We want a leaf vacuum loader for the councils and landscapers we build truck bodies for. It sits on a trailer or tailgate, sucks leaves up a hose, chops them so a load takes less room, and blows them into the box. Plan on 500 a year. We're a sheet-metal and welding shop: no castings or press tools, and frames are welded by hand in simple jigs.

Some things are fixed. The engine is the 13.4 kW V-twin we already buy: 3,600 rpm, horizontal shaft 25.4 mm by 93 mm with a 6.35 mm key and 3/8-24 end thread, four 3/8-16 holes on a 165.1 mm circle in its face, M10 feet at 96 by 266 mm. The hose is the standard clear 10 in by 10 ft. The vehicle has four M12 bolts at 250 by 670 mm. Buyers bring their own U1 battery, so leave a place for it. Keep the machine within 800 mm along the shaft and 1 m across (discharge and hose gear may overhang), 1.55 m high and 180 kg dry without battery. It goes on with one crane hook, steadied by hand.

One person runs it all day in wet leaves. I want at least 25 m/s of air in the hose, and no gap under 120 mm for leaves to jam in, apart from around whatever does the chopping. It must throw over a box side 900 mm above the mounting, aim through 250 degrees sideways and 50 up and down, and stay where it's put. The operator shouldn't carry the hose: hold it up at least 600 mm out, over 150 degrees. Anything that holds the hose takes 200 N, hanging or dragged sideways. It has to survive 2 g bumps and 0.8 g braking. Opening the intake must stop the engine, and surfaces the leaves wear out must be replaceable in a yard without cutting or welding.

# The design

## What the air asks of the wheel

The hose has 0.0507 m² of bore, so 25 m/s means 1.27 m³/s. Radial blades put at most ρQu² into that air. A 457 mm wheel at 3,600 rpm has a tip speed of 86 m/s: 1.2 × 1.27 × 86² = 11.3 kW, inside the engine's 13.4 for air alone. Whether the other 2.1 kW covers the leaves, the chopping and the wheel's drag is to be tested. A 510 mm wheel would reach 96 m/s and 14.1 kW, which the engine can't give. A 400 mm wheel fits easily but makes about a quarter less pressure.

## Layout

| Choice | Taken | Alternative | Why it loses |
|---|---|---|---|
| Drive | Impeller on the crankshaft | Belt, engine beside the fan | 600 mm scroll + 470 mm across the engine's cylinders = 1,070 mm, over the metre |
| | | Belt, engine behind the fan | Only 91 mm of depth is left for pulleys and a second set of bearings |
| Wear surface | Bolted liner | Thicker welded wall | Can't be renewed without cutting |
| Swivel throat | Octagon, 178 mm across flats | Square, 178 mm | Its corners stand 36 mm outside the turned chute's walls; the octagon's stand 6 mm |
| Hose support | Swinging boom on the riser | Boom mast from the deck | Bare mast over twice as long, so over twice the tilt under load |

The fan housing bolts to the engine's face and a skid beam, and a brace welded to its back plate bolts to the deck. Its outlet rises at one side to a swivelling chute. The deck is 176 mm up, which puts the shaft at 315 mm. The 300 mm scroll then clears the vehicle by 15 mm, and its liner bolts by about 9 mm.

## A base that doesn't sag

The skid is one folded 4 mm plate. Its flat deck alone has a second moment of 325 × 4³/12 = 1,700 mm⁴ over a 728 mm span. Two welded beams, 60 by 4 mm, add 144,000 mm⁴. If one beam took the whole 163 kg at 2 g through the engine bolts, it would see 1,600 N × 231 mm / 2,400 mm³ = 154 MPa.

The centre of mass is close to the deck's fan-side edge, so feet that ended there would let the loose machine tip on to the scroll. Both feet reach 187 mm further, beneath the housing as far as the inlet cover. The leg runs on beside them, 100 mm high at the root and 50 mm at the tip. With the whole weight on one tip, the root sees 1,600 × 187 / 10,000 mm³ = 30 MPa and the tip gives less than 0.2 mm.

The crane hook takes an eye in the housing's back plate, near the centre of mass. The 13 mm of 3 mm plate above it shears at 1,600/(2 × 13 × 3) = 21 MPa. Each lift bar is sized for half the weight: 800 × 276/4 / 464 = 119 MPa.

## Impeller and scroll

Four toothed 8 mm blades stand on an 8 mm disc. Each weighs 1.6 kg and pulls outward with about 31 kN, so disc and blades are S355. The stress in their welds and in the disc, and the fatigue from starts and stops, must still be worked out before release. The hub seats on the shaft's shoulder. An end bolt clamps it through a thick washer, which stands 2 mm clear of the shaft's end and so presses on the hub alone.

The wheel clears the scroll wall by 39 mm, the inlet cover by 12 mm and the back plate by 12 mm, or 6 mm over the engine bolts' heads. The housing's front opening is 466 mm, so the wheel comes out through it.

The liner must come out the same way. In one piece it would measure 709 mm end to end. Split in two, each segment is about 455 mm.

## Getting over the box side

The riser ends at 900 mm and the elbow carries the level duct's floor to 1,098 mm. The chute's round foot turns under two clamped half rings. The deflector pivots between friction washers and travels 59 degrees. Fully down, its tip is at 1,066 mm and it leaves a 133 mm gap over the chute's lip, the narrowest place on the leaves' way outside the wheel.

## Holding the hose

The mast, 32 by 4 mm S355 tube, turns in two nylon bushes. A chain hangs from the boom 682 mm out: 200 × 682 / 2,199 mm³ = 62 MPa in the mast, about 70 with the arm's own weight. A stop collar limits the swing to 180 degrees and a spring plunger locks it in four positions.

## Stopping when opened

The hose is riveted to its spigot, so it comes off at the coupling's four knobs. The spigot's ring holds in a switch plunger carried by the housing. Pressed in, the switch holds in a relay on the housing's back plate, fed from the battery through the key switch. After 2 mm of withdrawal the switch opens and the relay earths the ignition, while the spigot is still 18 mm inside the collar. Taking off the inlet cover releases the plunger too.

A switch that earthed the ignition by itself could not stop the engine with a lead broken. Here a broken switch lead stops it, and it won't run without a battery.

## Pieces and processes

At 500 a year, without press tools, nearly everything is laser-cut sheet.

| Pieces | Material | Process | What it asks of the shape |
|---|---|---|---|
| Skid, brace, mast bracket | S235, 4 mm | Laser, press brake | 4 mm inside radii, reliefs |
| Side plates, wrap, riser, cover | S235, 3 mm | Laser, rolls or brake | True arcs, short flats between |
| Liners | S355, 3 mm | Laser, rolls | Single curvature |
| Disc, blades | S355, 8 mm | Laser, MIG, balance to G6.3 | Tabs in slots, equal blades |
| Hub | S355 bar | Turn; bore and broach after welding | Stock left in bore and seat |
| Chute, deflector | S235, 2 mm | Laser, rolls or brake | Flat cheeks, curved skins |
| Flanges, swivel foot, coupling rings, stop collar | S235, 5 mm | Laser | Clearance holes only |
| Spigot, inlet tube, nozzle | S235, 2 mm | Laser, rolls, seam weld | Plain cylinders |
| Boom arm, mast | S235 box, S355 tube | Saw; drill the arm | Stock sections, square ends |
| Handles | S235 tube | Tube bender | Generous bend radii |

These are powder coated. Bought: engine, hose and clamps, chain, bushes, index plunger, switch, relay, knobs, weld nuts and fasteners. The battery gets a tray beside the engine, away from the muffler.

## Order of assembly

1. Weld and coat the frames; bore and balance the impeller.
2. Bolt the lift handles and engine to the skid.
3. Slide the housing over the shaft; bolt it to engine, beam and deck.
4. Bolt in the liners, then fit key, impeller, washer and end bolt.
5. Fit the inlet cover, then the switch and its guard, then the relay.
6. Fit chute and deflector, then mast, lock and boom.
7. Dress the hose, plug it in, and test speed, vibration and shutdown.

## Check against the brief

Three changes called for below are still missing from the model that follows: the added liners and a second engine stop, which hold up its release, and the higher boom, which waits for the buyer's answer.

| Target | Verdict |
|---|---|
| 800 mm by 1 m | Met: 709 by 896 mm |
| Height 1.55 m | Met: 1,320 mm; 1,372 with the deflector raised |
| 180 kg dry | To be worked out: 163 kg as drawn leaves 17 kg for the three changes; weigh the first one |
| One crane hook, steadied by hand | To be tested; the eye is near the centre of mass and sees 21 MPa in shear |
| Place for a U1 battery | Met: tray and clamp bar on the deck |
| Engine, hose and vehicle bolts as given | Met: face holes on 165.1 mm, engine feet at 96 by 266 mm, a 252 mm spigot for the 10 in hose, skid holes at 250 by 670 mm |
| One person, all day in wet leaves | To be tested over a full day's work |
| 25 m/s in the hose; chopping | To be tested |
| No gap under 120 mm | Met: 133 mm, deflector fully down |
| Over a 900 mm side | Met: 1,066 mm at the lowest setting |
| Aim 250 and 50 degrees | Met: 295 and 59, with the boom moved clear; staying put to be tested |
| Hose held 600 mm out over 150 degrees | Partly met: 682 mm and 180 degrees, but only while the chute points to the engine's side |
| 200 N on hose supports | To be tested; sums give about 70 MPa in the mast and 123 MPa in the nozzle handle, but leave out the lock pin, stop screw and hose bands |
| 2 g bumps, 0.8 g braking | To be tested; sums give 154 MPa in a skid beam in a bump and 83 MPa in the legs from sway when braking |
| Opening stops the engine | Partly met: a broken switch lead stops it too, but with the relay's lead to ignition or earth broken, or the two switch leads touching, it would run on, so a second stop must be added; coast-down to be timed |
| Wear surface renewable | Partly met: the liner unbolts with the impeller out, but the housing's bare plate can't be renewed this way; bolted liners must cover that too, in pieces that pass the front opening, with weight and the wheel's clearances worked out again |

Weak spots, accepted only where no change is called for:

- The centre of mass is close to the deck's fan-side edge, about 190 mm inside the tips of the feet. The machine can still be tipped until it's bolted down, so the crane must carry the weight until the vehicle's bolts are in. The handles, on the engine's side, are for steadying it on the hook and not for lifting: even among three people, 163 kg is 54 kg each.
- Boom and chute share a height, so a chute aimed over the intake side blocks the boom. Question for the buyer: does any box lie on that side? If so, the boom must go above the chute and reach out past the deflector, so that its chain clears both, on a longer mast with the loads worked out again. Re-aiming means slackening eight nuts.
- A broken lead from the relay to ignition or earth, switch leads chafed through and touching each other, or a relay that sticks would keep the engine from stopping, so the shutdown is tried before each use. That misses a fault that comes during work, so the machine also needs a fuel valve at the carburettor's jet, where no fuel is left to run on, that shuts without current, fed through its own switch at the coupling. The engine's wiring plan must show which pin of the key switch stays live while it runs.
- The liner covers the outlet wall and 134 degrees of the scroll; the rest is bare 3 mm plate.
- Long running on rough roads works the bolts at the housing's rim. Suppose the two in the skid beam alone held the 82 kg of housing, chute, boom and hose, centred 550 mm above them. A 2 g bump with 0.8 g of sway would put 804 + 644 × 550/400 = 1,700 N on each. That is 29 MPa in these M10 bolts, where M8 would see 46. The sum leaves out the engine's shaking, so a long run on rough roads is still to be tested.
- The switch guard's first resonance is estimated at 80 Hz against the engine's 60. Its free end is narrowed to keep it light; tap the first one to confirm.

design.py (build123d, millimetres) builds the pieces and their assembly, and ends with product, the parts list, where each made piece names the folder of its shop programs. Its other words: bodies: what moves as one, the first standing still; joins: how the copies of a body hold; joints: a tree, each at 0 in the pose drawn; after: joints that move first; holds_by: the pair that keeps a setting, or hand, or load; flexible: thin and springy; stops: copies that meet at the end of a range; cables: drawn only; order: each copy with the way it comes from, and how far; show: about six seconds of the product at work; stands: false if it is held, hung or bolted down; mounted: what a wall, door or bench holds; along: threaded on before the wire is fixed; prop: only held or worked on; in_place: wound, tied or threaded where it sits; carries: the load of its use; yearly: how many are made in a year; spec: the ratings, loads, sizes and flows of such a product. Part 1 of 3:

FILE: design.py
"""Truck-mounted leaf vacuum loader: an 18 hp engine spins a 457 mm impeller between a 10 in hose and a square chute."""
import math
from functools import cache

from build123d import *


# Sheet and plate; brake bends have an inside radius of one thickness
SKIN_T, SHELL_T, FRAME_T, FLANGE_T, ROTOR_T = 2, 3, 4, 5, 8
M4_CLEAR, M8_CLEAR, M10_CLEAR, M12_CLEAR, CUT_PLAY, WELD_PLAY = 4.5, 9, 11, 13.5, 0.6, 0.4

# Skid and lift handles
SKID_W, SKID_L, DECK_Z, FOOT_W, RELIEF, LIP_H, LIP_L = 325, 736, 176, 65, 5, 22, 660
TOE_L, TOE_TIP_H, TOE_ROOT_H = 187, 50, 100  # the feet reach on beneath the housing, as far as the inlet cover
DECK_SLOT, DECK_SLOT_PITCH, DECK_SLOT_Y = (105, 30), 125, -305
BEAM_H, BEAM_PITCH = 60, 210  # two cross beams from leg to leg
ANCHOR_PITCH = (250, 670)  # M12 bolts into the vehicle
STOW_D, STOW_IN, STOW_Z = 13, 18, 30  # a hole in the far leg keeps the parked chain
LIFT_W, LIFT_OUT, LIFT_BOLT_Z, LIFT_BOLT_PITCH, LIFT_BELOW = 284, 64, 85, 120, 23
BAR_D, BAR_WALL, BAR_RISE, BAR_EYE_R, BAR_VENT_D = 20, 2, 25, 16, 4
BAR_L = LIFT_W - 2 * FRAME_T

# Battery, BCI group U1, on the far side from the muffler
BATTERY_SIZE, BATTERY_AT, POST_H, POST_AT = (197, 132, 160), (225, 284), 26, (70, -42)
TRAY_PLAY, TRAY_H, HOLD_W, HOLD_Y, HOLD_PITCH = 2, 20, 30, 15, 228

# Scroll housing, about the crankshaft
AXIS_Z, BORE = 315, 178
DUCT = BORE + 2 * SHELL_T
FRONT, OUTLET_H, SCROLL_R = 320, 297, 300
CROWN_R, CUTOFF_R, ROLL_FLAT = 270, 24, 5
OPENING_D, COVER_D, COVER_PCD, COVER_BOLTS = 466, 536, 498, 8
SKID_BOLT_Z, SKID_BOLT_PITCH = 150, 400  # their heads lie outside the impeller's sweep
EAR_SPAN, EAR_TOP, LEAD_AT, GROMMET_D = (-70, 90), 320, Vector(70, 295), 10  # the side plates' ears
HOIST_AT, HOIST_D = (-45, 295), 24  # hoist eye over the centre of mass
BRACE_Y, BRACE_H, BRACE_L, BRACE_FOOT, BRACE_BOLT_PITCH, BRACE_BOLT_OUT = 208, 325, 220, 44, 160, 22  # its bolts lie beside the beams
LINER_W, OUTLET_LINER_ARC, SCROLL_LINER_ARC, LINER_GAP = 160, 34, 100, 0.5  # narrow enough to pass the skid bolts' heads
LINER_BOLT_PITCH, LINER_BOLT_H, LINER_BOLT_ANGLE = 126, 270, 30
LINER_H, SCROLL_LINER_BOLT_ANGLES = 285, (40, 104, 128)  # the scroll liner is drawn down at both ends
SCROLL_X = SCROLL_R - FRONT
CROWN_X = SCROLL_X + SCROLL_R - CROWN_R
CROWN_ARC = math.degrees(math.acos((DUCT - FRONT - CROWN_X + CUTOFF_R) / math.hypot(CROWN_R + CUTOFF_R, ROLL_FLAT)) - math.atan2(ROLL_FLAT, CROWN_R + CUTOFF_R))
CUTOFF_H = Vector(CROWN_R + CUTOFF_R, ROLL_FLAT).rotate(Axis.Z, CROWN_ARC).Y + ROLL_FLAT
SCROLL = ((-FRONT, OUTLET_H), -90, [OUTLET_H, (SCROLL_R, 180), ROLL_FLAT, (CROWN_R, CROWN_ARC), ROLL_FLAT, (CUTOFF_R, -CROWN_ARC), OUTLET_H - CUTOFF_H])

# Riser, chute and deflector
DUCT_Y, JOINT_Z, FLANGE_D, FLANGE_PCD, FLANGE_BOLTS = DUCT / 2 - FRONT, 900, 302, 282, 8
FOOT_D, FOOT_STEP, HEEL_BORE, HEEL_LUG_W, CLAMP_BORE = 273, 3, 292, 12, 264  # the swivel
RAMP_SLOPE, RAMP_TIP = 16, 8
CHUTE_RISE, THROAT_R, CHUTE_RUN = 75, 120, 381
PIVOT_BACK, PIVOT_DOWN = 55, 73
ROOF_H, HOOD_BACK, HOOD_REACH, HOOD_TIP, HOOD_TILT = 91, 43, 265, 45, 42
NOSE_REACH, LIP_BACK, FRICTION_D, FRICTION_T, SPRING_D, SPRING_T = 40, 10, 30, 2, 23, 2.5  # stop nose, friction and spring washers
MOUTH = Vector(DUCT / 2 + THROAT_R + CHUTE_RUN, CHUTE_RISE + THROAT_R)
PIVOT = MOUTH + (-PIVOT_BACK, DUCT - PIVOT_DOWN)
HOOD_W = DUCT + 2 * (FRICTION_T + SKIN_T)
HOOD_LIFT = HOOD_TILT + math.degrees(math.acos(PIVOT_DOWN / math.hypot(HOOD_BACK, ROOF_H - SKIN_T)) - math.atan2(HOOD_BACK, ROOF_H - SKIN_T))

# Engine faces to SAE J609: 1 x 3 21/32 in crankshaft, 1/4 in square key, 3/8-24 UNF end thread, four 3/8-16 UNC holes on a 6.5 in circle
SHAFT_D, SHAFT_L, KEY_W, KEY_L, INCH_BOLT_D, INCH_HEAD, END_THREAD_L, END_BOLT_L = 25.4, 93, 6.35, 68, 9.525, (14.3, 6), 30, 31.75
JOURNAL_D, SHOULDER, PILOT_D, FACE_PCD, FACE_THREAD_L, FACE_BOLT_L, FACE_CLEAR = 35, 12, 60, 165.1, 20, 19.05, 10.5
ENGINE_FOOT_X, ENGINE_FOOT_H, ENGINE_BOLT_PITCH = 140, 30, (96, 266)
CASE_R, CASE_END, MUFFLER_AT, MUFFLER_SIZE = 125, 198, (144, -325, 142), (250, 110, 115)
SOLENOID_AT, SOLENOID_STUDS = Vector(252, -130, DECK_Z - AXIS_Z + 16), [(-16, 0, 4), (34, 0, 4)]
TERMINALS = [(35, y, CASE_R + 12) for y in (12, 32)]  # ignition kill terminal and earth stud

# Impeller, keyed on the crankshaft and clamped against its shoulder
ROTOR_D, FRONT_GAP, BACK_GAP, BLADES, TAB_R, TAB_L = 457, 10, 12, 4, 140, 50
EYE_R, TEETH, TOOTH_H, GULLET_R, BLADE_CORNER = 160, 4, 8, 4, 30
HUB_D, HUB_SPIGOT_D, HUB_BORE, HUB_LAND, DISC_PLAY, EDGE = 80, 70, 25.43, 6, 0.3, 1
RECESS_D, RECESS_L, END_GAP, RETAINER_D, KEYWAY_W, KEYWAY_R = 42, 25, 2, 40, 6.4, 16.1
PULLER_D, PULLER_CORE_D, PULLER_PCD, PULLER_TAP_L, PULLER_DRILL_L = 8, 6.8, 60, 16, 22
BLADE_H, DISC_X = BORE - FRONT_GAP - BACK_GAP - ROTOR_T, BORE / 2 - BACK_GAP - ROTOR_T
SHAFT_END = DUCT / 2 - SHOULDER - SHAFT_L
HUB_L = SHAFT_L + END_GAP + RECESS_L
HUB_X = SHAFT_END + SHAFT_L - HUB_L
HUB_STEP = DISC_X - HUB_X

# Inlet; the 252 mm spigot takes a 10 in hose
SPIGOT_D, SPIGOT_L, INLET_L, RING_D, RING_PCD, RING_BOLTS = 252, 100, 100, 330, 306, 4
INLET_BORE, SPIGOT_PILOT = SPIGOT_D + 2, 20  # the spigot plugs into the inlet
GUARD_H, GUARD_W, GUARD_NOSE = 230, 90, [(2 * FRAME_T, 30), 34, (2 * FRAME_T, 60), 16]
GUARD_FOOT, GUARD_SLOPE, GUARD_SEAT, GUARD_BOLT_Z, GUARD_BOLT_PITCH, GATE_W, GATE_AT = 37, 60, 79, 306, 50, 40, 14
GUARD_NOSE_W, GUARD_TAPER = 60, 30  # its free end is narrow and light, so it doesn't ring at the engine's speed
LUG_W, LUG_H, SWITCH_SIZE, SWITCH_BOLT_PITCH, SWITCH_SET = 30, 213, (50, 22, 28), 25, 3
PLUNGER_D, PLUNGER_L, PLUNGER_Z, PLUNGER_IN, OVERTRAVEL = 8, 10, -6, 6, 2
RELAY_AT, RELAY_SIZE, RELAY_TAB_T = (20, 300), (28, 28, 26), 1.5  # on the back plate's ear, facing the engine
RELAY_PINS = [(x, -42, 13) for x in (-9, 0, 9)]  # ignition, earth and coil
GUARD_DROP = (EAR_TOP - GUARD_FOOT - GUARD_H - FRAME_T) / math.sin(math.radians(GUARD_SLOPE))
GUARD = ((-FRAME_T, EAR_TOP - GUARD_H), -90, [GUARD_FOOT, (FRAME_T, GUARD_SLOPE - 90), GUARD_DROP, (FRAME_T, -GUARD_SLOPE), GUARD_SEAT, *GUARD_NOSE])
COVER_X = -DUCT / 2 - SHELL_T
COUPLING_X = COVER_X - INLET_L - FLANGE_T
SWITCH_X = COUPLING_X + PLUNGER_L + SWITCH_SIZE[0] / 2

# Hose, bands and nozzle
HOSE_D, HOSE_WALL, RIB_H, RIB_PITCH, HOSE_BEND_R = 254, 1.5, 3.5, 22, 180
CUFF_L, CUFF_GAP, CLAMP_W, CLAMP_T, CLAMP_AT, SQUEEZE = 55, 5, 14, 0.8, 30, 0.3
BEAD_D, BEAD_AT, BEAD_ARC, RIVET_D, RIVET_HOLE, RIVET_GRIP, RIVET_AT = 3, 45, 357, 6, 6.2, 3.3, 13  # from the end of the hose
HOSE_R, CUFF_R = HOSE_D / 2 + HOSE_WALL, SPIGOT_D / 2 - SQUEEZE + HOSE_WALL
BAND_R = HOSE_R + RIB_H - SQUEEZE + SKIN_T  # the bands lie on the wire helix
HOSE_CORNERS = [(COUPLING_X - FLANGE_T - CUFF_GAP, 0, AXIS_Z), (-510, 0, AXIS_Z), (-400, -630, 285), (-450, -825, 245), (-525, -935, BAND_R),
                (-930, -915, BAND_R), (-1140, -615, BAND_R), (-1470, 175, BAND_R), (-1150, 305, BAND_R)]
EAR_GAP, EAR_FLAT = 10, 3
SLING_W, SLING_AT, SLING_EAR, SLING_EYE_R, SLING_HOLE = 90, 920, 40, 14, 13
SLING_BOLT_H = 12
LINK_D, LINK_PITCH, LINK_W, LINKS, HOOK_D, HOOK_L, HOOK_W = 5, 35, 20, 27, 8, 80, 40  # DIN 763 chain, DIN 5299 hook
COIL_R, COIL_STEP, CHAIN_Z = 105, 2.2, 8
HOOK_REACH, HOOK_Z = HOOK_L - 1.5 * HOOK_D, STOW_Z - (STOW_D - HOOK_D) / 2 + 0.4
HOOK_TILT = math.degrees(math.asin((HOOK_Z - CHAIN_Z) / HOOK_REACH))
BAND_W, BAND_AT, BAND_EAR, BAND_BOLT_H, BAND_LEAN = 160, 1380, 28, 16, 35
GRIP_D, GRIP_WALL, GRIP_W, GRIP_LEG, GRIP_FLAT, GRIP_HOLE = 18, 2.5, 120, 90, 30, 13
GRIP_VENT, GRIP_VENT_D = 56, 3  # drain holes
NOZZLE_L, NOZZLE_IN, NOZZLE_BEVEL = 310, 85, 15
HANDLE_D, HANDLE_WALL, HANDLE_BEND_R, HANDLE_L, HANDLE_LEAN, HANDLE_AT, HANDLE_FOOT = 22, 1.5, 66, 550, 33, 222, 82
EAR_ANGLE = math.degrees(math.asin((EAR_GAP / 2 + 2 * SKIN_T) / math.hypot(BAND_R + SKIN_T, EAR_FLAT)) + math.atan2(EAR_FLAT, BAND_R + SKIN_T))
EAR_ROOT = Vector(BAND_R + SKIN_T, -EAR_FLAT).rotate(Axis.Z, EAR_ANGLE).X
HANDLE_SIDE = [Vector((SPIGOT_D + HANDLE_D) / 2, 0, HANDLE_AT) + step for step in ((0, 0, HANDLE_FOOT), (0, 0, 0), Vector(0, HANDLE_L).rotate(Axis.X, -HANDLE_LEAN))]
HANDLE_CORNERS = HANDLE_SIDE + [Vector(-p.X, p.Y, p.Z) for p in reversed(HANDLE_SIDE)]

# Boom
MAST_Y, MAST_D, MAST_WALL, BOOM_TOP, BOOM_REACH, BOOM_SWING = -25, 32, 4, 1320, 680, 23
ARM_H, ARM_W, ARM_WALL, ARM_START, ARM_BOLT_AT, CAP_TAIL, TAB_H = 75, 50, 4, 20, 58, 80, 152
CAP_RIB_H = 30
STUB_H, STUB_W, STUB_WALL, STUB_L, PIN_D, PIN_L, PIN_WASHER_T = 65, 40, 3, 180, 12, 55, 2.5
KEYHOLE_D, KEYHOLE_W, KEYHOLE_L = 24, 6.5, 22  # for 5 mm DIN 763 chain
MAST_FOOT_Z, BRACKET_Z, BRACKET_H, BRACKET_W, BRACKET_EYE_R, BRACKET_NOSE, WEB_AT = 616, 640, 200, 170, 35, 32, 28
LOCK_AT, LOCK_PIN_D, LOCK_STROKE, LOCK_THREAD_D, LOCK_BODY_L, LOCK_SWINGS = 46, 8, 8, 16, 26, (45, 0, -45, -90)  # index plunger
BUSH_D, BUSH_BORE, BUSH_L, BUSH_RIM_D, BUSH_RIM_T = 38, 32.5, 10, 48, 3
STOP_AT, STOP_R, STOP_HUB_R, STOP_HEAD_D, COLLAR_D, COLLAR_W, COLLAR_JAW, END_PLAY = 42, 56, 30, 13, 54, 15, 6, 1
COLLAR_SEAT = Pos((COLLAR_D + MAST_D) / 4, -COLLAR_JAW) * Rot(90, 0, 0)
CHUTE_STOP = math.degrees(math.asin(DUCT / 2 / math.hypot(MAST_Y - DUCT_Y, STUB_W / 2)) + math.atan2(STUB_W / 2, MAST_Y - DUCT_Y))
BRACKET_REACH, MAST_L = MAST_Y - DUCT_Y - DUCT / 2, BOOM_TOP - FRAME_T - MAST_FOOT_Z

# Fasteners: across flats, head height, nut height, lock nut height, washer bore, diameter and thickness
METRIC = {4: (7, 2.8, 3.2, 5, 4.3, 9, 0.8), 8: (13, 5.3, 6.8, 9.2, 8.4, 16, 1.6), 10: (16, 6.4, 8.4, 11.4, 10.5, 20, 2)}
M4_WASHER_T, M8_WASHER_T, M10_WASHER_T = METRIC[4][-1], METRIC[8][-1], METRIC[10][-1]
WELD_NUTS = {8: (14, 6.5, 10.5, 0.9), 16: (24, 13, 18.8, 1.6)}  # DIN 929: across flats, height, pilot diameter and height
LOCK_THREAD_L = WELD_NUTS[LOCK_THREAD_D][1] + FRAME_T
PILOT_HOLE = {d: size[2] + 0.2 for d, size in WELD_NUTS.items()}
BOLTS = {"Lift bolt": (10, 25), "Engine bolt": (10, 50), "Skid bolt": (10, 25), "Battery bolt": (8, 200), "Cover bolt, thread lock": (8, 16), "Guard bolt": (8, 20),
         "Switch bolt": (4, 40), "Relay bolt": (4, 12), "Flange bolt": (8, 25), "Pivot bolt": (10, 25), "Sling bolt": (8, 30), "Band bolt": (8, 30)}
BASE = (Align.CENTER, Align.CENTER, Align.MIN)


def course(start, heading, runs, inset=0):
    """The edges of a formed face, moved inset to its left. A run is a flat length, or (radius, degrees to the left)."""
    way = Vector(1, 0).rotate(Axis.Z, heading)
    at, edges = Vector(start) + way.rotate(Axis.Z, 90) * inset, []
    with BuildLine():
        for run in runs:
            edges.append(JernArc(at, way, run[0] - math.copysign(inset, run[1]), run[1]) if isinstance(run, tuple) else Line(at, at + way * run))
            at, way = edges[-1] @ 1, edges[-1] % 1
    return edges


def strip(thickness, *face):
    """The section of a formed strip that lies to the left of a course."""
    right, left = course(*face), course(*face, thickness)
    with BuildSketch() as section:
        with BuildLine():
            add(right + left)
            Line(right[0] @ 0, left[0] @ 0)
            Line(right[-1] @ 1, left[-1] @ 1)
        make_face()
    return section.sketch


def channel(thickness, width, leg):
    bend = 2 * thickness
    return strip(thickness, (-width / 2, leg), -90, [leg - bend, (bend, 90), width - 2 * bend, (bend, 90), leg - bend])


def tangent(point, centre, radius, side):
    """Where a line from the point touches a circle."""
    ray = Vector(point) - Vector(centre)
    return Vector(centre) + ray.normalized().rotate(Axis.Z, side * math.degrees(math.acos(radius / ray.length))) * radius


def liner_seats(angles, height=None):
    """Liner bolts, pointing outward from the scroll's outer face."""
    rows = [Pos(SCROLL_X, 0) * Rot(0, 0, angle) * Pos(-SCROLL_R, 0) for angle in angles] + ([Pos(-FRONT, height)] if height else [])
    return [row * Pos(0, 0, z) * Rot(0, -90, 0) for row in rows for z in (-LINER_BOLT_PITCH / 2, LINER_BOLT_PITCH / 2)]


def ring(outside, inside, height):
    with BuildPart() as part:
        Cylinder(outside / 2, height, align=BASE)
        Hole(inside / 2)
    return part.part


LINER_SEATS = liner_seats([LINER_BOLT_ANGLE], LINER_BOLT_H) + liner_seats(SCROLL_LINER_BOLT_ANGLES)
DRAIN = Pos(SCROLL_X, -SCROLL_R) * Rot(90, 0, 0)  # at the scroll's lowest point
FACE_HOLES, COVER_HOLES, FLANGE_HOLES, RING_HOLES = (PolarLocations(pcd / 2, count, 180 / count).local_locations for pcd, count in (
    (FACE_PCD, 4), (COVER_PCD, COVER_BOLTS), (FLANGE_PCD, FLANGE_BOLTS), (RING_PCD, RING_BOLTS)))
PULLER_HOLES = PolarLocations(PULLER_PCD / 2, 2, 180 / BLADES).local_locations
LIFT_HOLES = GridLocations(LIFT_BOLT_PITCH, 0, 3, 1).local_locations
SKID_HOLES = GridLocations(SKID_BOLT_PITCH, 0, 2, 1).local_locations
ENGINE_HOLES = [Pos(ENGINE_FOOT_X, 0) * p for p in GridLocations(*ENGINE_BOLT_PITCH, 2, 2).local_locations]
BRACE_HOLES = [Pos(BRACE_L / 2, -BRACE_BOLT_OUT) * p for p in GridLocations(BRACE_BOLT_PITCH, 0, 2, 1).local_locations]
HOLD_HOLES = [Pos(0, HOLD_Y) * p for p in GridLocations(HOLD_PITCH, 0, 2, 1).local_locations]
GUARD_HOLES = [Pos(0, GUARD_BOLT_Z) * p for p in GridLocations(GUARD_BOLT_PITCH, 0, 2, 1).local_locations]
POSTS = [Pos(side * POST_AT[0], POST_AT[1], BATTERY_SIZE[2]) for side in (-1, 1)]
SWITCH_HOLES = GridLocations(SWITCH_BOLT_PITCH, 0, 2, 1).local_locations
BAND_HOLES = GridLocations(GRIP_W, 0, 2, 1).local_locations
HOSE_PATH = Wire(FilletPolyline(*HOSE_CORNERS, radius=HOSE_BEND_R).edges())


def station(distance):
    """The hose's cross-section so far from the inlet, with y up."""
    way = HOSE_PATH.tangent_at(distance / HOSE_PATH.length)
    return Plane(HOSE_PATH.position_at(distance / HOSE_PATH.length), Vector(0, 0, 1).cross(way), way)

# Base

def make_skid():
    bend = 2 * FRAME_T
    foot, leg, corner = FOOT_W - bend, DECK_Z - 2 * bend, (bend, 90)
    with BuildPart() as skid:
        with BuildSketch(Plane.YZ.offset(-SKID_W / 2 - TOE_L)):
            add(strip(FRAME_T, (SKID_L / 2 - FOOT_W, 0), 0, [foot, corner, leg, corner, SKID_L - 2 * bend, corner, leg, corner, foot]))
        extrude(amount=SKID_W + TOE_L)
        with BuildSketch(Plane.XZ):  # only the feet and the lower legs reach beneath the housing
            Polygon((-SKID_W / 2, TOE_ROOT_H), (-SKID_W / 2, 2 * DECK_Z), (-SKID_W / 2 - TOE_L, 2 * DECK_Z), (-SKID_W / 2 - TOE_L, TOE_TIP_H), align=None)
        extrude(amount=SKID_L, both=True, mode=Mode.SUBTRACT)
        with BuildSketch(Plane.XY.offset(DECK_Z)):
            with Locations((SKID_W / 2, 0)):
                Rectangle(2 * bend, LIP_L)
                with GridLocations(0, LIP_L + RELIEF, 1, 2):
                    SlotOverall(2 * (bend + RELIEF), RELIEF)
            with Locations((0, DECK_SLOT_Y)), GridLocations(DECK_SLOT_PITCH, 0, 2, 1):
                SlotOverall(*DECK_SLOT)
        extrude(amount=-FRAME_T, mode=Mode.SUBTRACT)
        with BuildSketch(Plane.XZ):
            add(strip(FRAME_T, (SKID_W / 2, DECK_Z - LIP_H), 90, [LIP_H - bend, corner]))
        extrude(amount=LIP_L / 2, both=True)
        with GridLocations(*ANCHOR_PITCH, 2, 2):
            Hole(M12_CLEAR / 2, FRAME_T)
        with Locations((-SKID_W / 2, 0, DECK_Z)):
            with Locations(*ENGINE_HOLES):
                Hole(M10_CLEAR / 2, FRAME_T)
            with Locations((0, BRACE_Y)), Locations(*BRACE_HOLES):
                Hole(M10_CLEAR / 2, FRAME_T)
            with Locations(Pos(-DUCT / 2, 0) * Pos(BATTERY_AT)), Locations(*HOLD_HOLES):
                Hole(M8_CLEAR / 2, FRAME_T)
        with Locations(Pos(0, 0, LIFT_BOLT_Z) * Rot(90, 0, 0)), Locations(*LIFT_HOLES):
            Hole(M10_CLEAR / 2, SKID_L)
        with Locations(Pos(STOW_IN - SKID_W / 2 - TOE_L, SKID_L / 2, STOW_Z) * Rot(90, 0, 0)):
            Hole(STOW_D / 2, FRAME_T)
    return skid.part


def make_skid_beam():  # welded to the deck and both legs: one carries the housing, one the engine's outer bolts
    with BuildPart() as beam:
        with BuildSketch() as outline:
            Rectangle(SKID_L - 2 * FRAME_T - CUT_PLAY, BEAM_H, align=(Align.CENTER, Align.MAX))
            chamfer(outline.vertices().group_by(Axis.Y)[-1], FRAME_T)
            with Locations((0, SKID_BOLT_Z + FRAME_T - DECK_Z)), Locations(*SKID_HOLES):
                Circle(M10_CLEAR / 2, mode=Mode.SUBTRACT)
        extrude(amount=FRAME_T)
    return beam.part


def make_battery_tray():  # rain drains through its open corners
    length, width = (size + 2 * (TRAY_PLAY + SKIN_T) for size in BATTERY_SIZE[:2])
    with BuildPart() as tray:
        for plane, across, along in ((Plane.XZ, length, width), (Plane.YZ, width, length)):
            with BuildSketch(plane):
                add(channel(SKIN_T, across, TRAY_H))
            extrude(amount=along / 2 - 2 * SKIN_T, both=True)
    return tray.part


def make_battery_bar():
    with BuildPart() as bar:
        with BuildSketch():
            with Locations((0, HOLD_Y)):
                SlotCenterToCenter(HOLD_PITCH, HOLD_W)
            with Locations(*HOLD_HOLES):
                Circle(M8_CLEAR / 2, mode=Mode.SUBTRACT)
        extrude(amount=FLANGE_T)
    return bar.part


def make_battery():  # the buyer supplies it
    with BuildPart() as battery:
        Box(*BATTERY_SIZE, align=BASE)
        fillet(battery.edges().filter_by(Axis.Z), 5)
        with Locations(*POSTS):
            Box(18, 8, POST_H, align=BASE)
    return battery.part

def make_lift_bracket():
    top, root, bar = BAR_RISE + BAR_EYE_R, (2 * FRAME_T + 2, -LIFT_BELOW), (LIFT_OUT, BAR_RISE)
    with BuildPart() as bracket:
        with BuildSketch(Plane.YZ):
            Polygon((0, -LIFT_BELOW), root, tangent(root, bar, BAR_EYE_R, 1), (LIFT_OUT, top), (0, top), align=None)
            with Locations(bar):
                Circle(BAR_EYE_R)
                Circle(BAR_VENT_D / 2, mode=Mode.SUBTRACT)
        extrude(amount=LIFT_W, both=True)
        with BuildSketch():
            add(channel(FRAME_T, LIFT_W, LIFT_OUT + 2 * BAR_EYE_R))
        extrude(amount=2 * top, both=True, mode=Mode.INTERSECT)
        with Locations(Rot(90, 0, 0)), Locations(*LIFT_HOLES):
            Hole(M10_CLEAR / 2, FRAME_T)
    return bracket.part


def make_lift_bar():
    return ring(BAR_D, BAR_D - 2 * BAR_WALL, BAR_L)


# Housing

def side_plate(opening, *patterns):
    outline = course(*SCROLL)
    with BuildPart() as plate:
        with BuildSketch():
            with BuildLine():
                add(outline)
                Line(outline[-1] @ 1, outline[0] @ 0)
            make_face()
            with Locations((EAR_SPAN[0], EAR_TOP)):
                RectangleRounded(EAR_SPAN[1] - EAR_SPAN[0], EAR_TOP / 2, 10, align=(Align.MIN, Align.MAX))
            with Locations(LEAD_AT):
                Circle(GROMMET_D / 2, mode=Mode.SUBTRACT)
            Circle(opening / 2, mode=Mode.SUBTRACT)
            for diameter, places in patterns:
                with Locations(*places):
                    Circle(diameter / 2, mode=Mode.SUBTRACT)
        extrude(amount=SHELL_T)
    return plate.part


def make_back_plate():
    return side_plate(PILOT_D + 1, (FACE_CLEAR, FACE_HOLES), (HOIST_D, [HOIST_AT]), (M4_CLEAR, [RELAY_AT]), (M12_CLEAR, [Pos(0, SKID_BOLT_Z - AXIS_Z) * p for p in SKID_HOLES]))


def make_front_plate():
    return side_plate(OPENING_D, (PILOT_HOLE[8], COVER_HOLES), (M8_CLEAR, GUARD_HOLES))


def rolled(section, width, seats=()):
    with BuildPart() as part:
        with BuildSketch():
            add(section)
        extrude(amount=width / 2, both=True)
        for seat in seats:
            with Locations(seat):
                Hole(M8_CLEAR / 2, 4 * SHELL_T)
    return part.part


def make_wrap():
    return rolled(strip(SHELL_T, *SCROLL), BORE, [*LINER_SEATS, DRAIN])


def make_outlet_liner():
    section = strip(SHELL_T, (SHELL_T - FRONT, LINER_H), -90, [LINER_H, (SCROLL_R - SHELL_T, OUTLET_LINER_ARC)])
    return rolled(section, LINER_W, LINER_SEATS[:4])


def make_scroll_liner():  # both liners are short enough to pass the inlet opening
    start = OUTLET_LINER_ARC + LINER_GAP
    section = strip(SHELL_T, Vector(SCROLL_X, 0) + Vector(SHELL_T - SCROLL_R, 0).rotate(Axis.Z, start), start - 90, [(SCROLL_R - SHELL_T, SCROLL_LINER_ARC)])
    return rolled(section, LINER_W, [*LINER_SEATS[4:], DRAIN])


def make_housing_brace():  # a gusset from the back plate's rim to the deck
    bend = 2 * FRAME_T
    with BuildPart() as brace:
        with BuildSketch(Plane.XZ):
            Polygon((0, 0), (BRACE_L, 0), (BRACE_L, 3 * bend), (2 * bend, BRACE_H), (0, BRACE_H), align=None)
        extrude(amount=BRACE_FOOT, both=True)
        with BuildSketch(Plane.YZ):
            add(strip(FRAME_T, (-BRACE_FOOT, 0), 0, [BRACE_FOOT - bend, (bend, 90), BRACE_H - bend]))
        extrude(amount=BRACE_L, mode=Mode.INTERSECT)
        with Locations(*BRACE_HOLES):
            Hole(M12_CLEAR / 2, FRAME_T)
    return brace.part


def make_riser_half():
    with BuildPart() as half:
        with BuildSketch():
            add(strip(SHELL_T, (-DUCT / 2, DUCT / 2), -90, [DUCT - 2 * SHELL_T, (2 * SHELL_T, 90), DUCT - 3 * SHELL_T]))
        extrude(amount=JOINT_Z - FLANGE_T - AXIS_Z - OUTLET_H)
    return half.part


def make_riser_ramp():  # one in each corner leads the square bore into the flange's octagon; its cut tip drains the pocket behind
    slope = math.radians(RAMP_SLOPE)
    top = BORE * (math.sqrt(2) - 1) - 2 * SKIN_T / math.cos(slope) - WELD_PLAY
    length = (top - RAMP_TIP) / 2 / math.sin(slope)
    with BuildPart() as ramp:
        with BuildSketch():
            Polygon((0, -top / 2), (length, -RAMP_TIP / 2), (length, RAMP_TIP / 2), (0, top / 2), align=None)
        extrude(amount=SKIN_T)
    return ramp.part


def make_duct_flange():
    with BuildPart() as flange:
        with BuildSketch():
            Circle(FLANGE_D / 2)
            RegularPolygon(BORE / 2, 8, major_radius=False, rotation=22.5, mode=Mode.SUBTRACT)  # no corners for the turned chute to stand over
            with Locations(*FLANGE_HOLES):
                Circle(M8_CLEAR / 2, mode=Mode.SUBTRACT)
        extrude(amount=FLANGE_T)
    return flange.part


def make_heel_ring():  # props the clamp rings outside their bolts; its lugs centre the chute's foot
    with BuildPart() as heel:
        with BuildSketch():
            Circle(FLANGE_D / 2)
            Circle(HEEL_BORE / 2, mode=Mode.SUBTRACT)
            with PolarLocations(FOOT_D / 2 + CUT_PLAY, FLANGE_BOLTS):
                Rectangle(HEEL_LUG_W, HEEL_LUG_W, align=(Align.MIN, Align.CENTER))
        extrude(amount=FLANGE_T)
    return heel.part


def make_clamp_ring():  # two of these halves press on the rim of the chute's foot
    with BuildPart() as half:
        add(ring(FLANGE_D, CLAMP_BORE, SHELL_T))
        with Locations(*FLANGE_HOLES):
            Hole(M8_CLEAR / 2)
        split(bisect_by=Plane.YZ.offset(1))
    return half.part


# Impeller

def make_impeller_disc():
    with BuildPart() as disc:
        with BuildSketch():
            Circle(ROTOR_D / 2)
            Circle((HUB_SPIGOT_D + DISC_PLAY) / 2, mode=Mode.SUBTRACT)
            with PolarLocations(TAB_R, BLADES):
                Rectangle(TAB_L + CUT_PLAY, ROTOR_T + CUT_PLAY, mode=Mode.SUBTRACT)
        extrude(amount=ROTOR_T)
    return disc.part


def make_impeller_blade():  # its teeth face the incoming leaves; the root butts on the hub, and its weld runs round the end
    tip, root, eye = ROTOR_D / 2, Vector(HUB_D / 2, HUB_STEP - HUB_LAND), Vector(EYE_R, BLADE_H)
    step = (root - eye) / (TEETH + 1)
    gullets = [eye + step * k for k in range(1, TEETH + 1)]
    edge = [p for gullet in gullets for p in (gullet - step * 0.3 + step.normalized().rotate(Axis.Z, -90) * TOOTH_H, gullet)]
    with BuildPart() as blade:
        with BuildSketch() as outline:
            Polygon((root.X, 0), (tip, 0), (tip, BLADE_H - BLADE_CORNER), (tip - BLADE_CORNER, BLADE_H), eye, *edge, root, align=None)
            fillet([outline.vertices().sort_by_distance(gullet)[0] for gullet in gullets], GULLET_R)
            with Locations((TAB_R, 0)):
                Rectangle(TAB_L, 2 * (ROTOR_T - 2))
        extrude(amount=ROTOR_T / 2, both=True)
    return blade.part


def make_hub():  # its bore, seat and keyway are cut after welding; the recess shields the end bolt
    with BuildPart() as hub:
        with BuildSketch(Plane.XZ) as section:
            Polygon((HUB_BORE / 2, RECESS_L), (RECESS_D / 2, RECESS_L), (RECESS_D / 2, 0), (HUB_D / 2, 0), (HUB_D / 2, HUB_STEP),
                    (HUB_SPIGOT_D / 2, HUB_STEP), (HUB_SPIGOT_D / 2, HUB_L), (HUB_BORE / 2, HUB_L), align=None)
            rows = section.vertices().group_by(Axis.Y)
            chamfer(rows[0] + rows[-1], EDGE)
        revolve(axis=Axis.Z)
        with Locations(*PULLER_HOLES):
            Hole(PULLER_D / 2, PULLER_TAP_L)
            Hole(PULLER_CORE_D / 2, PULLER_DRILL_L)
        Box(KEYWAY_R, KEYWAY_W, HUB_L, align=(Align.MIN, Align.CENTER, Align.MIN), mode=Mode.SUBTRACT)
    return hub.part


def make_retaining_washer():
    return ring(RETAINER_D, 10, ROTOR_T)


# Chute and deflector

def make_chute_foot():  # slips over the duct and is welded inside its bore, so the clamp rings' track stays free of beads
    with BuildPart() as foot:
        with BuildSketch():
            Circle(FOOT_D / 2)
            Rectangle(DUCT + WELD_PLAY, DUCT + WELD_PLAY, mode=Mode.SUBTRACT)
        extrude(amount=FLANGE_T)
    return foot.part


def make_chute_cheek():
    back = course((-DUCT / 2, 0), 90, [CHUTE_RISE, (THROAT_R + DUCT, -90), CHUTE_RUN - LIP_BACK])
    throat = course((DUCT / 2, 0), 90, [CHUTE_RISE, (THROAT_R, -90), CHUTE_RUN])
    nose = PIVOT + Vector(NOSE_REACH, ROOF_H - SKIN_T).rotate(Axis.Z, -HOOD_TILT)  # stops the deflector
    with BuildPart() as cheek:
        with BuildSketch():
            with BuildLine():
                add(back + throat)
                Line(back[0] @ 0, throat[0] @ 0)
                Polyline(back[-1] @ 1, nose, (MOUTH.X, PIVOT.Y), MOUTH)
            make_face()
            with Locations(PIVOT):
                Circle(M10_CLEAR / 2, mode=Mode.SUBTRACT)
        extrude(amount=SKIN_T / 2, both=True)
    return cheek.part


def make_chute_back():
    return rolled(strip(SKIN_T, (SKIN_T - DUCT / 2, 0), 90, [CHUTE_RISE, (THROAT_R + DUCT - SKIN_T, -90), CHUTE_RUN - LIP_BACK]), DUCT - 2 * SKIN_T)


def make_chute_throat():
    return rolled(strip(SKIN_T, (DUCT / 2, 0), 90, [CHUTE_RISE, (THROAT_R, -90), CHUTE_RUN]), DUCT - 2 * SKIN_T)


def make_deflector():
    tip = (HOOD_REACH, ROOF_H - HOOD_TIP)
    with BuildPart() as hood:
        with BuildSketch():
            Polygon((-HOOD_BACK, ROOF_H), (-HOOD_BACK, 0), tangent(tip, (0, 0), HOOD_BACK, -1), tip, (HOOD_REACH, ROOF_H), align=None)
            Circle(HOOD_BACK)
            Circle(M10_CLEAR / 2, mode=Mode.SUBTRACT)
        extrude(amount=HOOD_W, both=True)
        with BuildSketch(Plane((0, ROOF_H, 0), x_dir=(0, 0, 1), z_dir=(1, 0, 0))):
            add(channel(SKIN_T, HOOD_W, ROOF_H + 2 * HOOD_BACK))
        extrude(amount=2 * HOOD_REACH, both=True, mode=Mode.INTERSECT)
    return hood.part


# Inlet

def inlet_plate(diameter, bore, hole, places, lug=0):
    with BuildSketch() as plate:
        Circle(diameter / 2)
        if lug:
            RectangleRounded(LUG_W, lug, 6, align=(Align.CENTER, Align.MIN))
        Circle(bore / 2, mode=Mode.SUBTRACT)
        with Locations(*places):
            Circle(hole / 2, mode=Mode.SUBTRACT)
    return plate.sketch


def make_inlet_cover():
    with BuildPart() as cover:
        extrude(inlet_plate(COVER_D, INLET_BORE, M8_CLEAR, COVER_HOLES), SHELL_T)
    return cover.part


def make_collar_ring():
    with BuildPart() as plate:
        extrude(inlet_plate(RING_D, INLET_BORE, PILOT_HOLE[8], RING_HOLES), FLANGE_T)
    return plate.part


def make_spigot_ring():  # its lug holds the interlock plunger in
    with BuildPart() as plate:
        extrude(inlet_plate(RING_D, SPIGOT_D + WELD_PLAY, M10_CLEAR, RING_HOLES, LUG_H), FLANGE_T)
    return plate.part


def make_inlet_tube():
    return ring(INLET_BORE + 2 * SKIN_T, INLET_BORE, INLET_L)


def make_hose_spigot():  # the hose is riveted to it, so it comes off only at the interlocked coupling
    with BuildPart() as spigot:
        add(ring(SPIGOT_D, SPIGOT_D - 2 * SKIN_T, SPIGOT_PILOT + FLANGE_T + SPIGOT_L))
        with Locations(Pos(0, 0, SPIGOT_PILOT + FLANGE_T + CUFF_GAP + RIVET_AT) * Rot(0, 90, 0)):
            Hole(RIVET_HOLE / 2)
    return spigot.part


def make_hose_bead():  # a wire hoop under the cuff, which the clamp can't be pulled over
    with BuildPart() as bead:
        with BuildSketch(Plane.XZ):
            with Locations(((SPIGOT_D + BEAD_D) / 2, 0)):
                Circle(BEAD_D / 2)
        revolve(axis=Axis.Z, revolution_arc=BEAD_ARC)
    return bead.part


def make_coupling_knob():
    with BuildPart() as knob:
        with BuildSketch(Plane.XZ):
            Polygon((0, -20), (4, -20), (4, 0), (8, 0), (8, 10), (16, 12), (16, 19), (13, 21), (0, 21), align=None)
        revolve(axis=Axis.Z)
        with Locations((0, 0, 10)), PolarLocations(18, 7):
            Cylinder(4.5, 11, align=BASE, mode=Mode.SUBTRACT)
    return knob.part


def make_switch_guard():  # bolted to the housing, so taking the cover off trips the switch too; the lug comes in through the gate in its nose
    seat, _, nose = course(*GUARD)[-5:-2]
    start, way, step = nose @ 0, nose % 0, (GUARD_W - GUARD_NOSE_W) / 2
    with BuildPart() as guard:
        with BuildSketch(Plane.XZ):
            add(strip(FRAME_T, *GUARD))
        extrude(amount=GUARD_W / 2, both=True)
        with BuildSketch():
            with Locations(((seat @ 0).X, GUARD_W / 2)):
                Polygon((0, 0), (-2 * GUARD_SEAT, 0), (-2 * GUARD_SEAT, -step), (-GUARD_TAPER, -step), align=None)
            mirror(about=Plane.XZ)
        extrude(amount=GUARD_H, both=True, mode=Mode.SUBTRACT)
        with BuildSketch(Plane((start.X, 0, start.Y), x_dir=(way.X, 0, way.Y), z_dir=(-way.Y, 0, way.X))):
            with Locations((GATE_AT, 0)):
                RectangleRounded(GUARD_W, GATE_W, FRAME_T, align=(Align.MIN, Align.CENTER))
        extrude(amount=GUARD_W / 2, mode=Mode.SUBTRACT)
        with BuildSketch():
            with Locations((SWITCH_X + DUCT / 2, 0)), Locations(*SWITCH_HOLES):
                SlotCenterToCenter(2 * SWITCH_SET, M4_CLEAR)
        extrude(amount=-FRAME_T, mode=Mode.SUBTRACT)
        with Locations(Pos(0, 0, -GUARD_H) * Plane.YZ.location), Locations(*GUARD_HOLES):
            Hole(M8_CLEAR / 2, FRAME_T)
    return guard.part


def make_interlock_switch():  # its plunger stands 4 mm into its 6 mm of travel; the contacts close at 2
    length, _, height = SWITCH_SIZE
    with BuildPart() as switch:
        Box(*SWITCH_SIZE)
        with Locations(Pos(-length / 2, 0, PLUNGER_Z) * Rot(0, 90, 0)):
            Hole(PLUNGER_D / 2 + 0.05, PLUNGER_IN + OVERTRAVEL)
        with Locations((length / 2, 0, 0)), GridLocations(0, 12, 1, 2):
            Cylinder(3.5, 12, rotation=(0, 90, 0))  # screw terminals for ring lugs
        with Locations(*SWITCH_HOLES):
            Hole(M4_CLEAR / 2, height)
    return switch.part


def make_switch_plunger():
    return Cylinder(PLUNGER_D / 2, PLUNGER_L + PLUNGER_IN, align=BASE)


def make_relay():  # hangs from its tab, with the terminals below
    with BuildPart() as relay:
        Box(14, 18, RELAY_TAB_T, align=BASE)
        Hole(M4_CLEAR / 2)
        with Locations((0, -8, 0)):
            Box(*RELAY_SIZE, align=(Align.CENTER, Align.MAX, Align.MIN))
        with Locations(*[(x, y + 6, z) for x, y, z in RELAY_PINS]):
            Cylinder(2, 12, rotation=(90, 0, 0))
    return relay.part

def make_grommet():
    neck = GROMMET_D / 2
    with BuildPart() as grommet:
        with BuildSketch(Plane.XZ):
            Polygon((3.2, -2), (neck + 2, -2), (neck + 2, 0), (neck, 0), (neck, SHELL_T), (neck + 0.75, SHELL_T), (neck - 0.5, SHELL_T + 3), (3.2, SHELL_T + 3), align=None)
        revolve(axis=Axis.Z)
    return grommet.part


# Hose, bands and nozzle

def make_hose():  # its wire helix runs from cuff to cuff, and is drawn as rings
    length = HOSE_PATH.length
    count = 2 * round((length - 2 * CUFF_L) / RIB_PITCH)
    bulge = CUFF_R + BEAD_D
    cuff = [(0, CUFF_R), (BEAD_AT - 2 * BEAD_D, CUFF_R), (BEAD_AT - BEAD_D / 2, bulge), (BEAD_AT + BEAD_D / 2, bulge)]
    ribs = [(CUFF_L + (length - 2 * CUFF_L) * k / count, HOSE_R + RIB_H * (k % 2)) for k in range(count + 1)]
    far_cuff = [(length - s, r) for s, r in reversed(cuff)]
    with BuildPart() as hose:
        add(Solid.make_loft([Wire.make_circle(r, station(s)) for s, r in cuff + ribs + far_cuff], ruled=True), clean=False)
        add(Solid.make_loft([Wire.make_circle(r - HOSE_WALL, station(s)) for s, r in cuff + ribs[::2] + far_cuff], ruled=True), clean=False, mode=Mode.SUBTRACT)
        add(Solid.make_cylinder(RIVET_HOLE / 2, 2 * BAND_R, Plane(station(RIVET_AT).origin - (0, 0, BAND_R))), clean=False, mode=Mode.SUBTRACT)
    return hose.part


def make_hose_clamp():
    with BuildPart() as clamp:
        add(ring(2 * (CUFF_R + CLAMP_T), 2 * CUFF_R, CLAMP_W))
        with Locations((CUFF_R + 6.5, 0, CLAMP_W / 2)):
            Box(13, 24, CLAMP_W)
            with Locations(Rot(90, 0, 0)):
                Cylinder(4, 20, align=BASE)
    return clamp.part


def band_section(ear):
    corner = (SKIN_T, EAR_ANGLE - 90)
    return strip(SKIN_T, (-EAR_GAP / 2 - SKIN_T, EAR_ROOT + ear), -90, [ear, corner, EAR_FLAT, (BAND_R, 360 - 2 * EAR_ANGLE), EAR_FLAT, corner, ear])


def make_sling_band():  # a bolt draws it shut at the root of its ears; the eye above takes the chain's hook
    eye, root = (0, EAR_ROOT + SLING_EAR), Vector(SLING_W / 2, EAR_ROOT + 8)
    touch = tangent(root, eye, SLING_EYE_R, 1)
    with BuildPart() as band:
        with BuildSketch(Plane.ZY):
            Polygon((root.X, -2 * BAND_R), root, touch, (-touch.X, touch.Y), (-root.X, root.Y), (-root.X, -2 * BAND_R), align=None)
            with Locations(eye):
                Circle(SLING_EYE_R)
                Circle(SLING_HOLE / 2, mode=Mode.SUBTRACT)
            with Locations((0, EAR_ROOT + SLING_BOLT_H)):
                Circle(M8_CLEAR / 2, mode=Mode.SUBTRACT)
        extrude(amount=2 * BAND_R, both=True)
        add(rolled(band_section(2 * SLING_EAR), 2 * SLING_W), mode=Mode.INTERSECT)
    return band.part


def chain_link(wire, length, width):
    with BuildPart() as link:
        with BuildSketch():
            SlotOverall(length, width)
            SlotOverall(length - 2 * wire, width - 2 * wire, mode=Mode.SUBTRACT)
        extrude(amount=wire / 2, both=True)
        chamfer(link.edges().filter_by(Plane.XY), 0.29 * wire)
    return link.part


def make_chain():
    link, step = chain_link(LINK_D, LINK_PITCH + 2 * LINK_D, LINK_W), LINK_PITCH + 1
    at = Pos()
    with BuildPart() as chain:
        with Locations(Rot(0, HOOK_TILT, 0) * Pos(HOOK_D - HOOK_L / 2, 0)):
            add(chain_link(HOOK_D, HOOK_L, HOOK_W))
        for k in range(LINKS):
            with Locations(at * Pos(step / 2, 0) * Rot(45 * (-1) ** k, 0, 0)):
                add(link)
            at = at * Pos(step, 0) * Rot(0, 0, -math.degrees(step / (COIL_R - k * COIL_STEP)))
    return chain.part


def make_handle_band():
    return rolled(band_section(BAND_EAR), BAND_W, [Pos(0, EAR_ROOT + BAND_BOLT_H) * Rot(0, 90, 0) * p for p in BAND_HOLES])

def make_band_handle():
    flat_w, round_at = math.pi * (GRIP_D - GRIP_WALL) / 2 + GRIP_WALL, GRIP_FLAT + 1.2 * GRIP_D
    path = course((GRIP_W / 2, round_at), 90, [GRIP_LEG - round_at, (GRIP_W / 2, 180), GRIP_LEG - round_at])
    with BuildPart() as end:
        with BuildSketch(Plane.ZX) as flat:
            SlotOverall(flat_w, 2 * GRIP_WALL, rotation=90)
        extrude(amount=GRIP_FLAT)
        with BuildSketch(Plane.ZX.offset(GRIP_FLAT)):
            add(flat.sketch_local)
        with BuildSketch(Plane.ZX.offset(round_at)):
            Circle(GRIP_D / 2)
        loft()
        with BuildSketch(Plane.ZX.offset(GRIP_FLAT + 1)):
            SlotOverall(flat_w - 2 * GRIP_WALL - 1, 0.6, rotation=90)
        with BuildSketch(Plane.ZX.offset(round_at)):
            Circle(GRIP_D / 2 - GRIP_WALL)
        loft(mode=Mode.SUBTRACT)
        with Locations((0, GRIP_HOLE)):
            Hole(M8_CLEAR / 2)
    with BuildPart() as handle:
        with BuildSketch(Plane((GRIP_W / 2, round_at, 0), z_dir=(0, 1, 0))):
            Circle(GRIP_D / 2)
            Circle(GRIP_D / 2 - GRIP_WALL, mode=Mode.SUBTRACT)
        sweep(path=Wire([e.edge() for e in path]))
        with Locations(*BAND_HOLES):
            add(end.part)
        with Locations(Pos(0, GRIP_VENT) * Rot(0, 90, 0)):
            Hole(GRIP_VENT_D / 2, GRIP_W / 2)
    return handle.part


def make_nozzle():
    with BuildPart() as nozzle:
        add(ring(SPIGOT_D, SPIGOT_D - 2 * SKIN_T, 2 * NOZZLE_L))
        split(bisect_by=Plane(Pos(0, 0, NOZZLE_L) * Rot(NOZZLE_BEVEL, 0, 0)), keep=Keep.BOTTOM)  # bevelled mouth
    return nozzle.part


def make_nozzle_handle():
    with BuildPart() as handle:
        with BuildLine():
            FilletPolyline(*HANDLE_CORNERS, radius=HANDLE_BEND_R)
        with BuildSketch(Plane(HANDLE_CORNERS[0])):
            Circle(HANDLE_D / 2)
            Circle(HANDLE_D / 2 - HANDLE_WALL, mode=Mode.SUBTRACT)
        sweep()
    return handle.part


# Boom

def make_mast_bracket():  # its upper flange reaches on to carry the boom lock
    root = Vector(BRACKET_W / 2, 6 * FRAME_T)
    with BuildPart() as bracket:
        for height, reach in ((BRACKET_H, BRACKET_REACH + BRACKET_NOSE), (-BRACKET_H, BRACKET_REACH)):
            touch = tangent(root, (0, reach), BRACKET_EYE_R, 1)
            with BuildSketch():
                Polygon((root.X, 0), root, touch, (-touch.X, touch.Y), (-root.X, root.Y), (-root.X, 0), align=None)
                with Locations((0, reach)):
                    Circle(BRACKET_EYE_R)
                with Locations((0, BRACKET_REACH)):
                    Circle((BUSH_D + CUT_PLAY) / 2, mode=Mode.SUBTRACT)
            extrude(amount=height)
        with BuildSketch(Plane.ZY):
            add(channel(FRAME_T, BRACKET_H, 2 * BRACKET_REACH))
        extrude(amount=BRACKET_W, both=True, mode=Mode.INTERSECT)
        with Locations((0, BRACKET_REACH - STOP_AT)):
            Hole(M8_CLEAR / 2)
        with Locations((0, BRACKET_REACH + LOCK_AT, BRACKET_H / 2)):
            Hole(PILOT_HOLE[LOCK_THREAD_D] / 2, FRAME_T)
    return bracket.part


def make_boom_lock():  # its spring holds the pin in a hole of the stop collar; pulled and turned, the knob rests open
    with BuildPart() as body:
        with BuildSketch():
            RegularPolygon(19 / 2, 6, major_radius=False)
        extrude(amount=LOCK_BODY_L)
        Cylinder(LOCK_THREAD_D / 2, LOCK_THREAD_L, align=(Align.CENTER, Align.CENTER, Align.MAX))
        Hole(LOCK_PIN_D / 2 + 0.03)
    return body.part


def make_lock_pin():
    with BuildPart() as pin:
        with BuildSketch(Plane.XZ):
            with Locations((0, LOCK_BODY_L)):
                Polygon((0, 0), (9, 0), (9, 12), (15.5, 17), (15.5, 21), (12, 24), (0, 24), align=None)
                Rectangle(LOCK_PIN_D / 2, LOCK_BODY_L + LOCK_THREAD_L + LOCK_STROKE, align=(Align.MIN, Align.MAX))
        revolve(axis=Axis.Z)
        chamfer(pin.edges().sort_by(Axis.Z)[0], 0.5)
    return pin.part


def make_mast_web():  # ties the bracket's flanges together
    with BuildPart() as web:
        with BuildSketch() as outline:
            Rectangle(BRACKET_REACH - FRAME_T, BRACKET_H - 2 * FRAME_T - WELD_PLAY, align=(Align.MIN, Align.CENTER))
            chamfer(outline.vertices().group_by(Axis.X)[0], 2 * FRAME_T)
        extrude(amount=FRAME_T / 2, both=True)
    return web.part


def make_mast():
    return ring(MAST_D, MAST_D - 2 * MAST_WALL, MAST_L)


def make_stop_collar():  # half a turn between its two shoulders; its holes park the boom
    with BuildPart() as collar:
        with BuildSketch():
            Circle(STOP_R)
            with Locations((0, -STOP_HEAD_D / 2)):
                Rectangle(2 * STOP_R, 2 * STOP_R, align=(Align.CENTER, Align.MIN), mode=Mode.SUBTRACT)
            Circle(STOP_HUB_R)
            Circle((MAST_D + WELD_PLAY) / 2, mode=Mode.SUBTRACT)
            with Locations(*[Rot(0, 0, -BOOM_SWING - swing) * Pos(0, -LOCK_AT) for swing in LOCK_SWINGS]):
                Circle(M8_CLEAR / 2, mode=Mode.SUBTRACT)
        extrude(amount=FLANGE_T)
    return collar.part


def box_tube(width, height, wall, start, end):
    with BuildPart() as tube:
        with BuildSketch(Plane.YZ.offset(start)):
            RectangleRounded(width, height, 2 * wall)
            RectangleRounded(width - 2 * wall, height - 2 * wall, wall, mode=Mode.SUBTRACT)
        extrude(amount=end - start)
        with Locations(Pos(ARM_BOLT_AT, 0) * Rot(90, 0, 0)):
            Hole(M12_CLEAR / 2)
    return tube.part


def make_boom_stub():  # coped to the mast; the arm slides over it
    with BuildPart() as stub:
        add(box_tube(STUB_W, STUB_H, STUB_WALL, 0, STUB_L))
        Hole(MAST_D / 2)
    return stub.part


def make_mast_cap():
    length = CAP_TAIL + ARM_START - 1
    with BuildPart() as cap:
        with BuildSketch():
            with Locations((length / 2 - CAP_TAIL, 0)):
                RectangleRounded(length, ARM_W, 3)
        extrude(amount=FRAME_T)
    return cap.part


def make_cap_rib():
    length = CAP_TAIL - MAST_D / 2 - FRAME_T
    with BuildPart() as rib:
        with BuildSketch():
            Polygon((0, 0), (-length, 0), (-length, -2 * FRAME_T), (0, -CAP_RIB_H), align=None)
        extrude(amount=FRAME_T / 2, both=True)
    return rib.part


def make_boom_arm():
    return box_tube(ARM_W, ARM_H, ARM_WALL, ARM_START, BOOM_REACH)


def make_boom_tab():
    eye = ARM_H / 2 - TAB_H + ARM_W / 2
    with BuildPart() as tab:
        with BuildSketch() as outline:
            with Locations((0, eye)):
                Rectangle(ARM_W, TAB_H - ARM_W / 2, align=(Align.CENTER, Align.MIN))
                Circle(ARM_W / 2)
            fillet(outline.vertices().group_by(Axis.Y)[-1], ARM_WALL)
            with Locations((0, eye + KEYHOLE_L)):
                Circle(KEYHOLE_D / 2, mode=Mode.SUBTRACT)
                SlotCenterPoint((0, -KEYHOLE_L / 2), (0, 0), KEYHOLE_W, mode=Mode.SUBTRACT)
        extrude(amount=FLANGE_T)
    return tab.part


def make_mast_bush():
    with BuildPart() as bush:
        add(ring(BUSH_RIM_D, BUSH_BORE, BUSH_RIM_T))
        add(Pos(0, 0, -BUSH_L) * ring(BUSH_D, BUSH_BORE, BUSH_L))
    return bush.part


def make_clamp_collar():  # keeps the mast from lifting out
    with BuildPart() as collar:
        add(Pos(0, 0, -COLLAR_W / 2) * ring(COLLAR_D, MAST_D, COLLAR_W))
        Box(COLLAR_D, 1.6, COLLAR_W, align=(Align.MIN, Align.CENTER, Align.CENTER), mode=Mode.SUBTRACT)
        with Locations(COLLAR_SEAT):
            Hole(6 / 2)
            Hole(6.6 / 2, COLLAR_JAW)
            Cylinder(10.6 / 2, COLLAR_D, align=BASE, mode=Mode.SUBTRACT)
    return collar.part


# Engine: a bought unit, about the middle of its mounting face. The key or the rope starts it.
# Only its outside and the end of its crankshaft are drawn

def rounded_box(size, radius):
    with BuildPart() as part:
        Box(*size)
        fillet(part.edges(), radius)
    return part.part
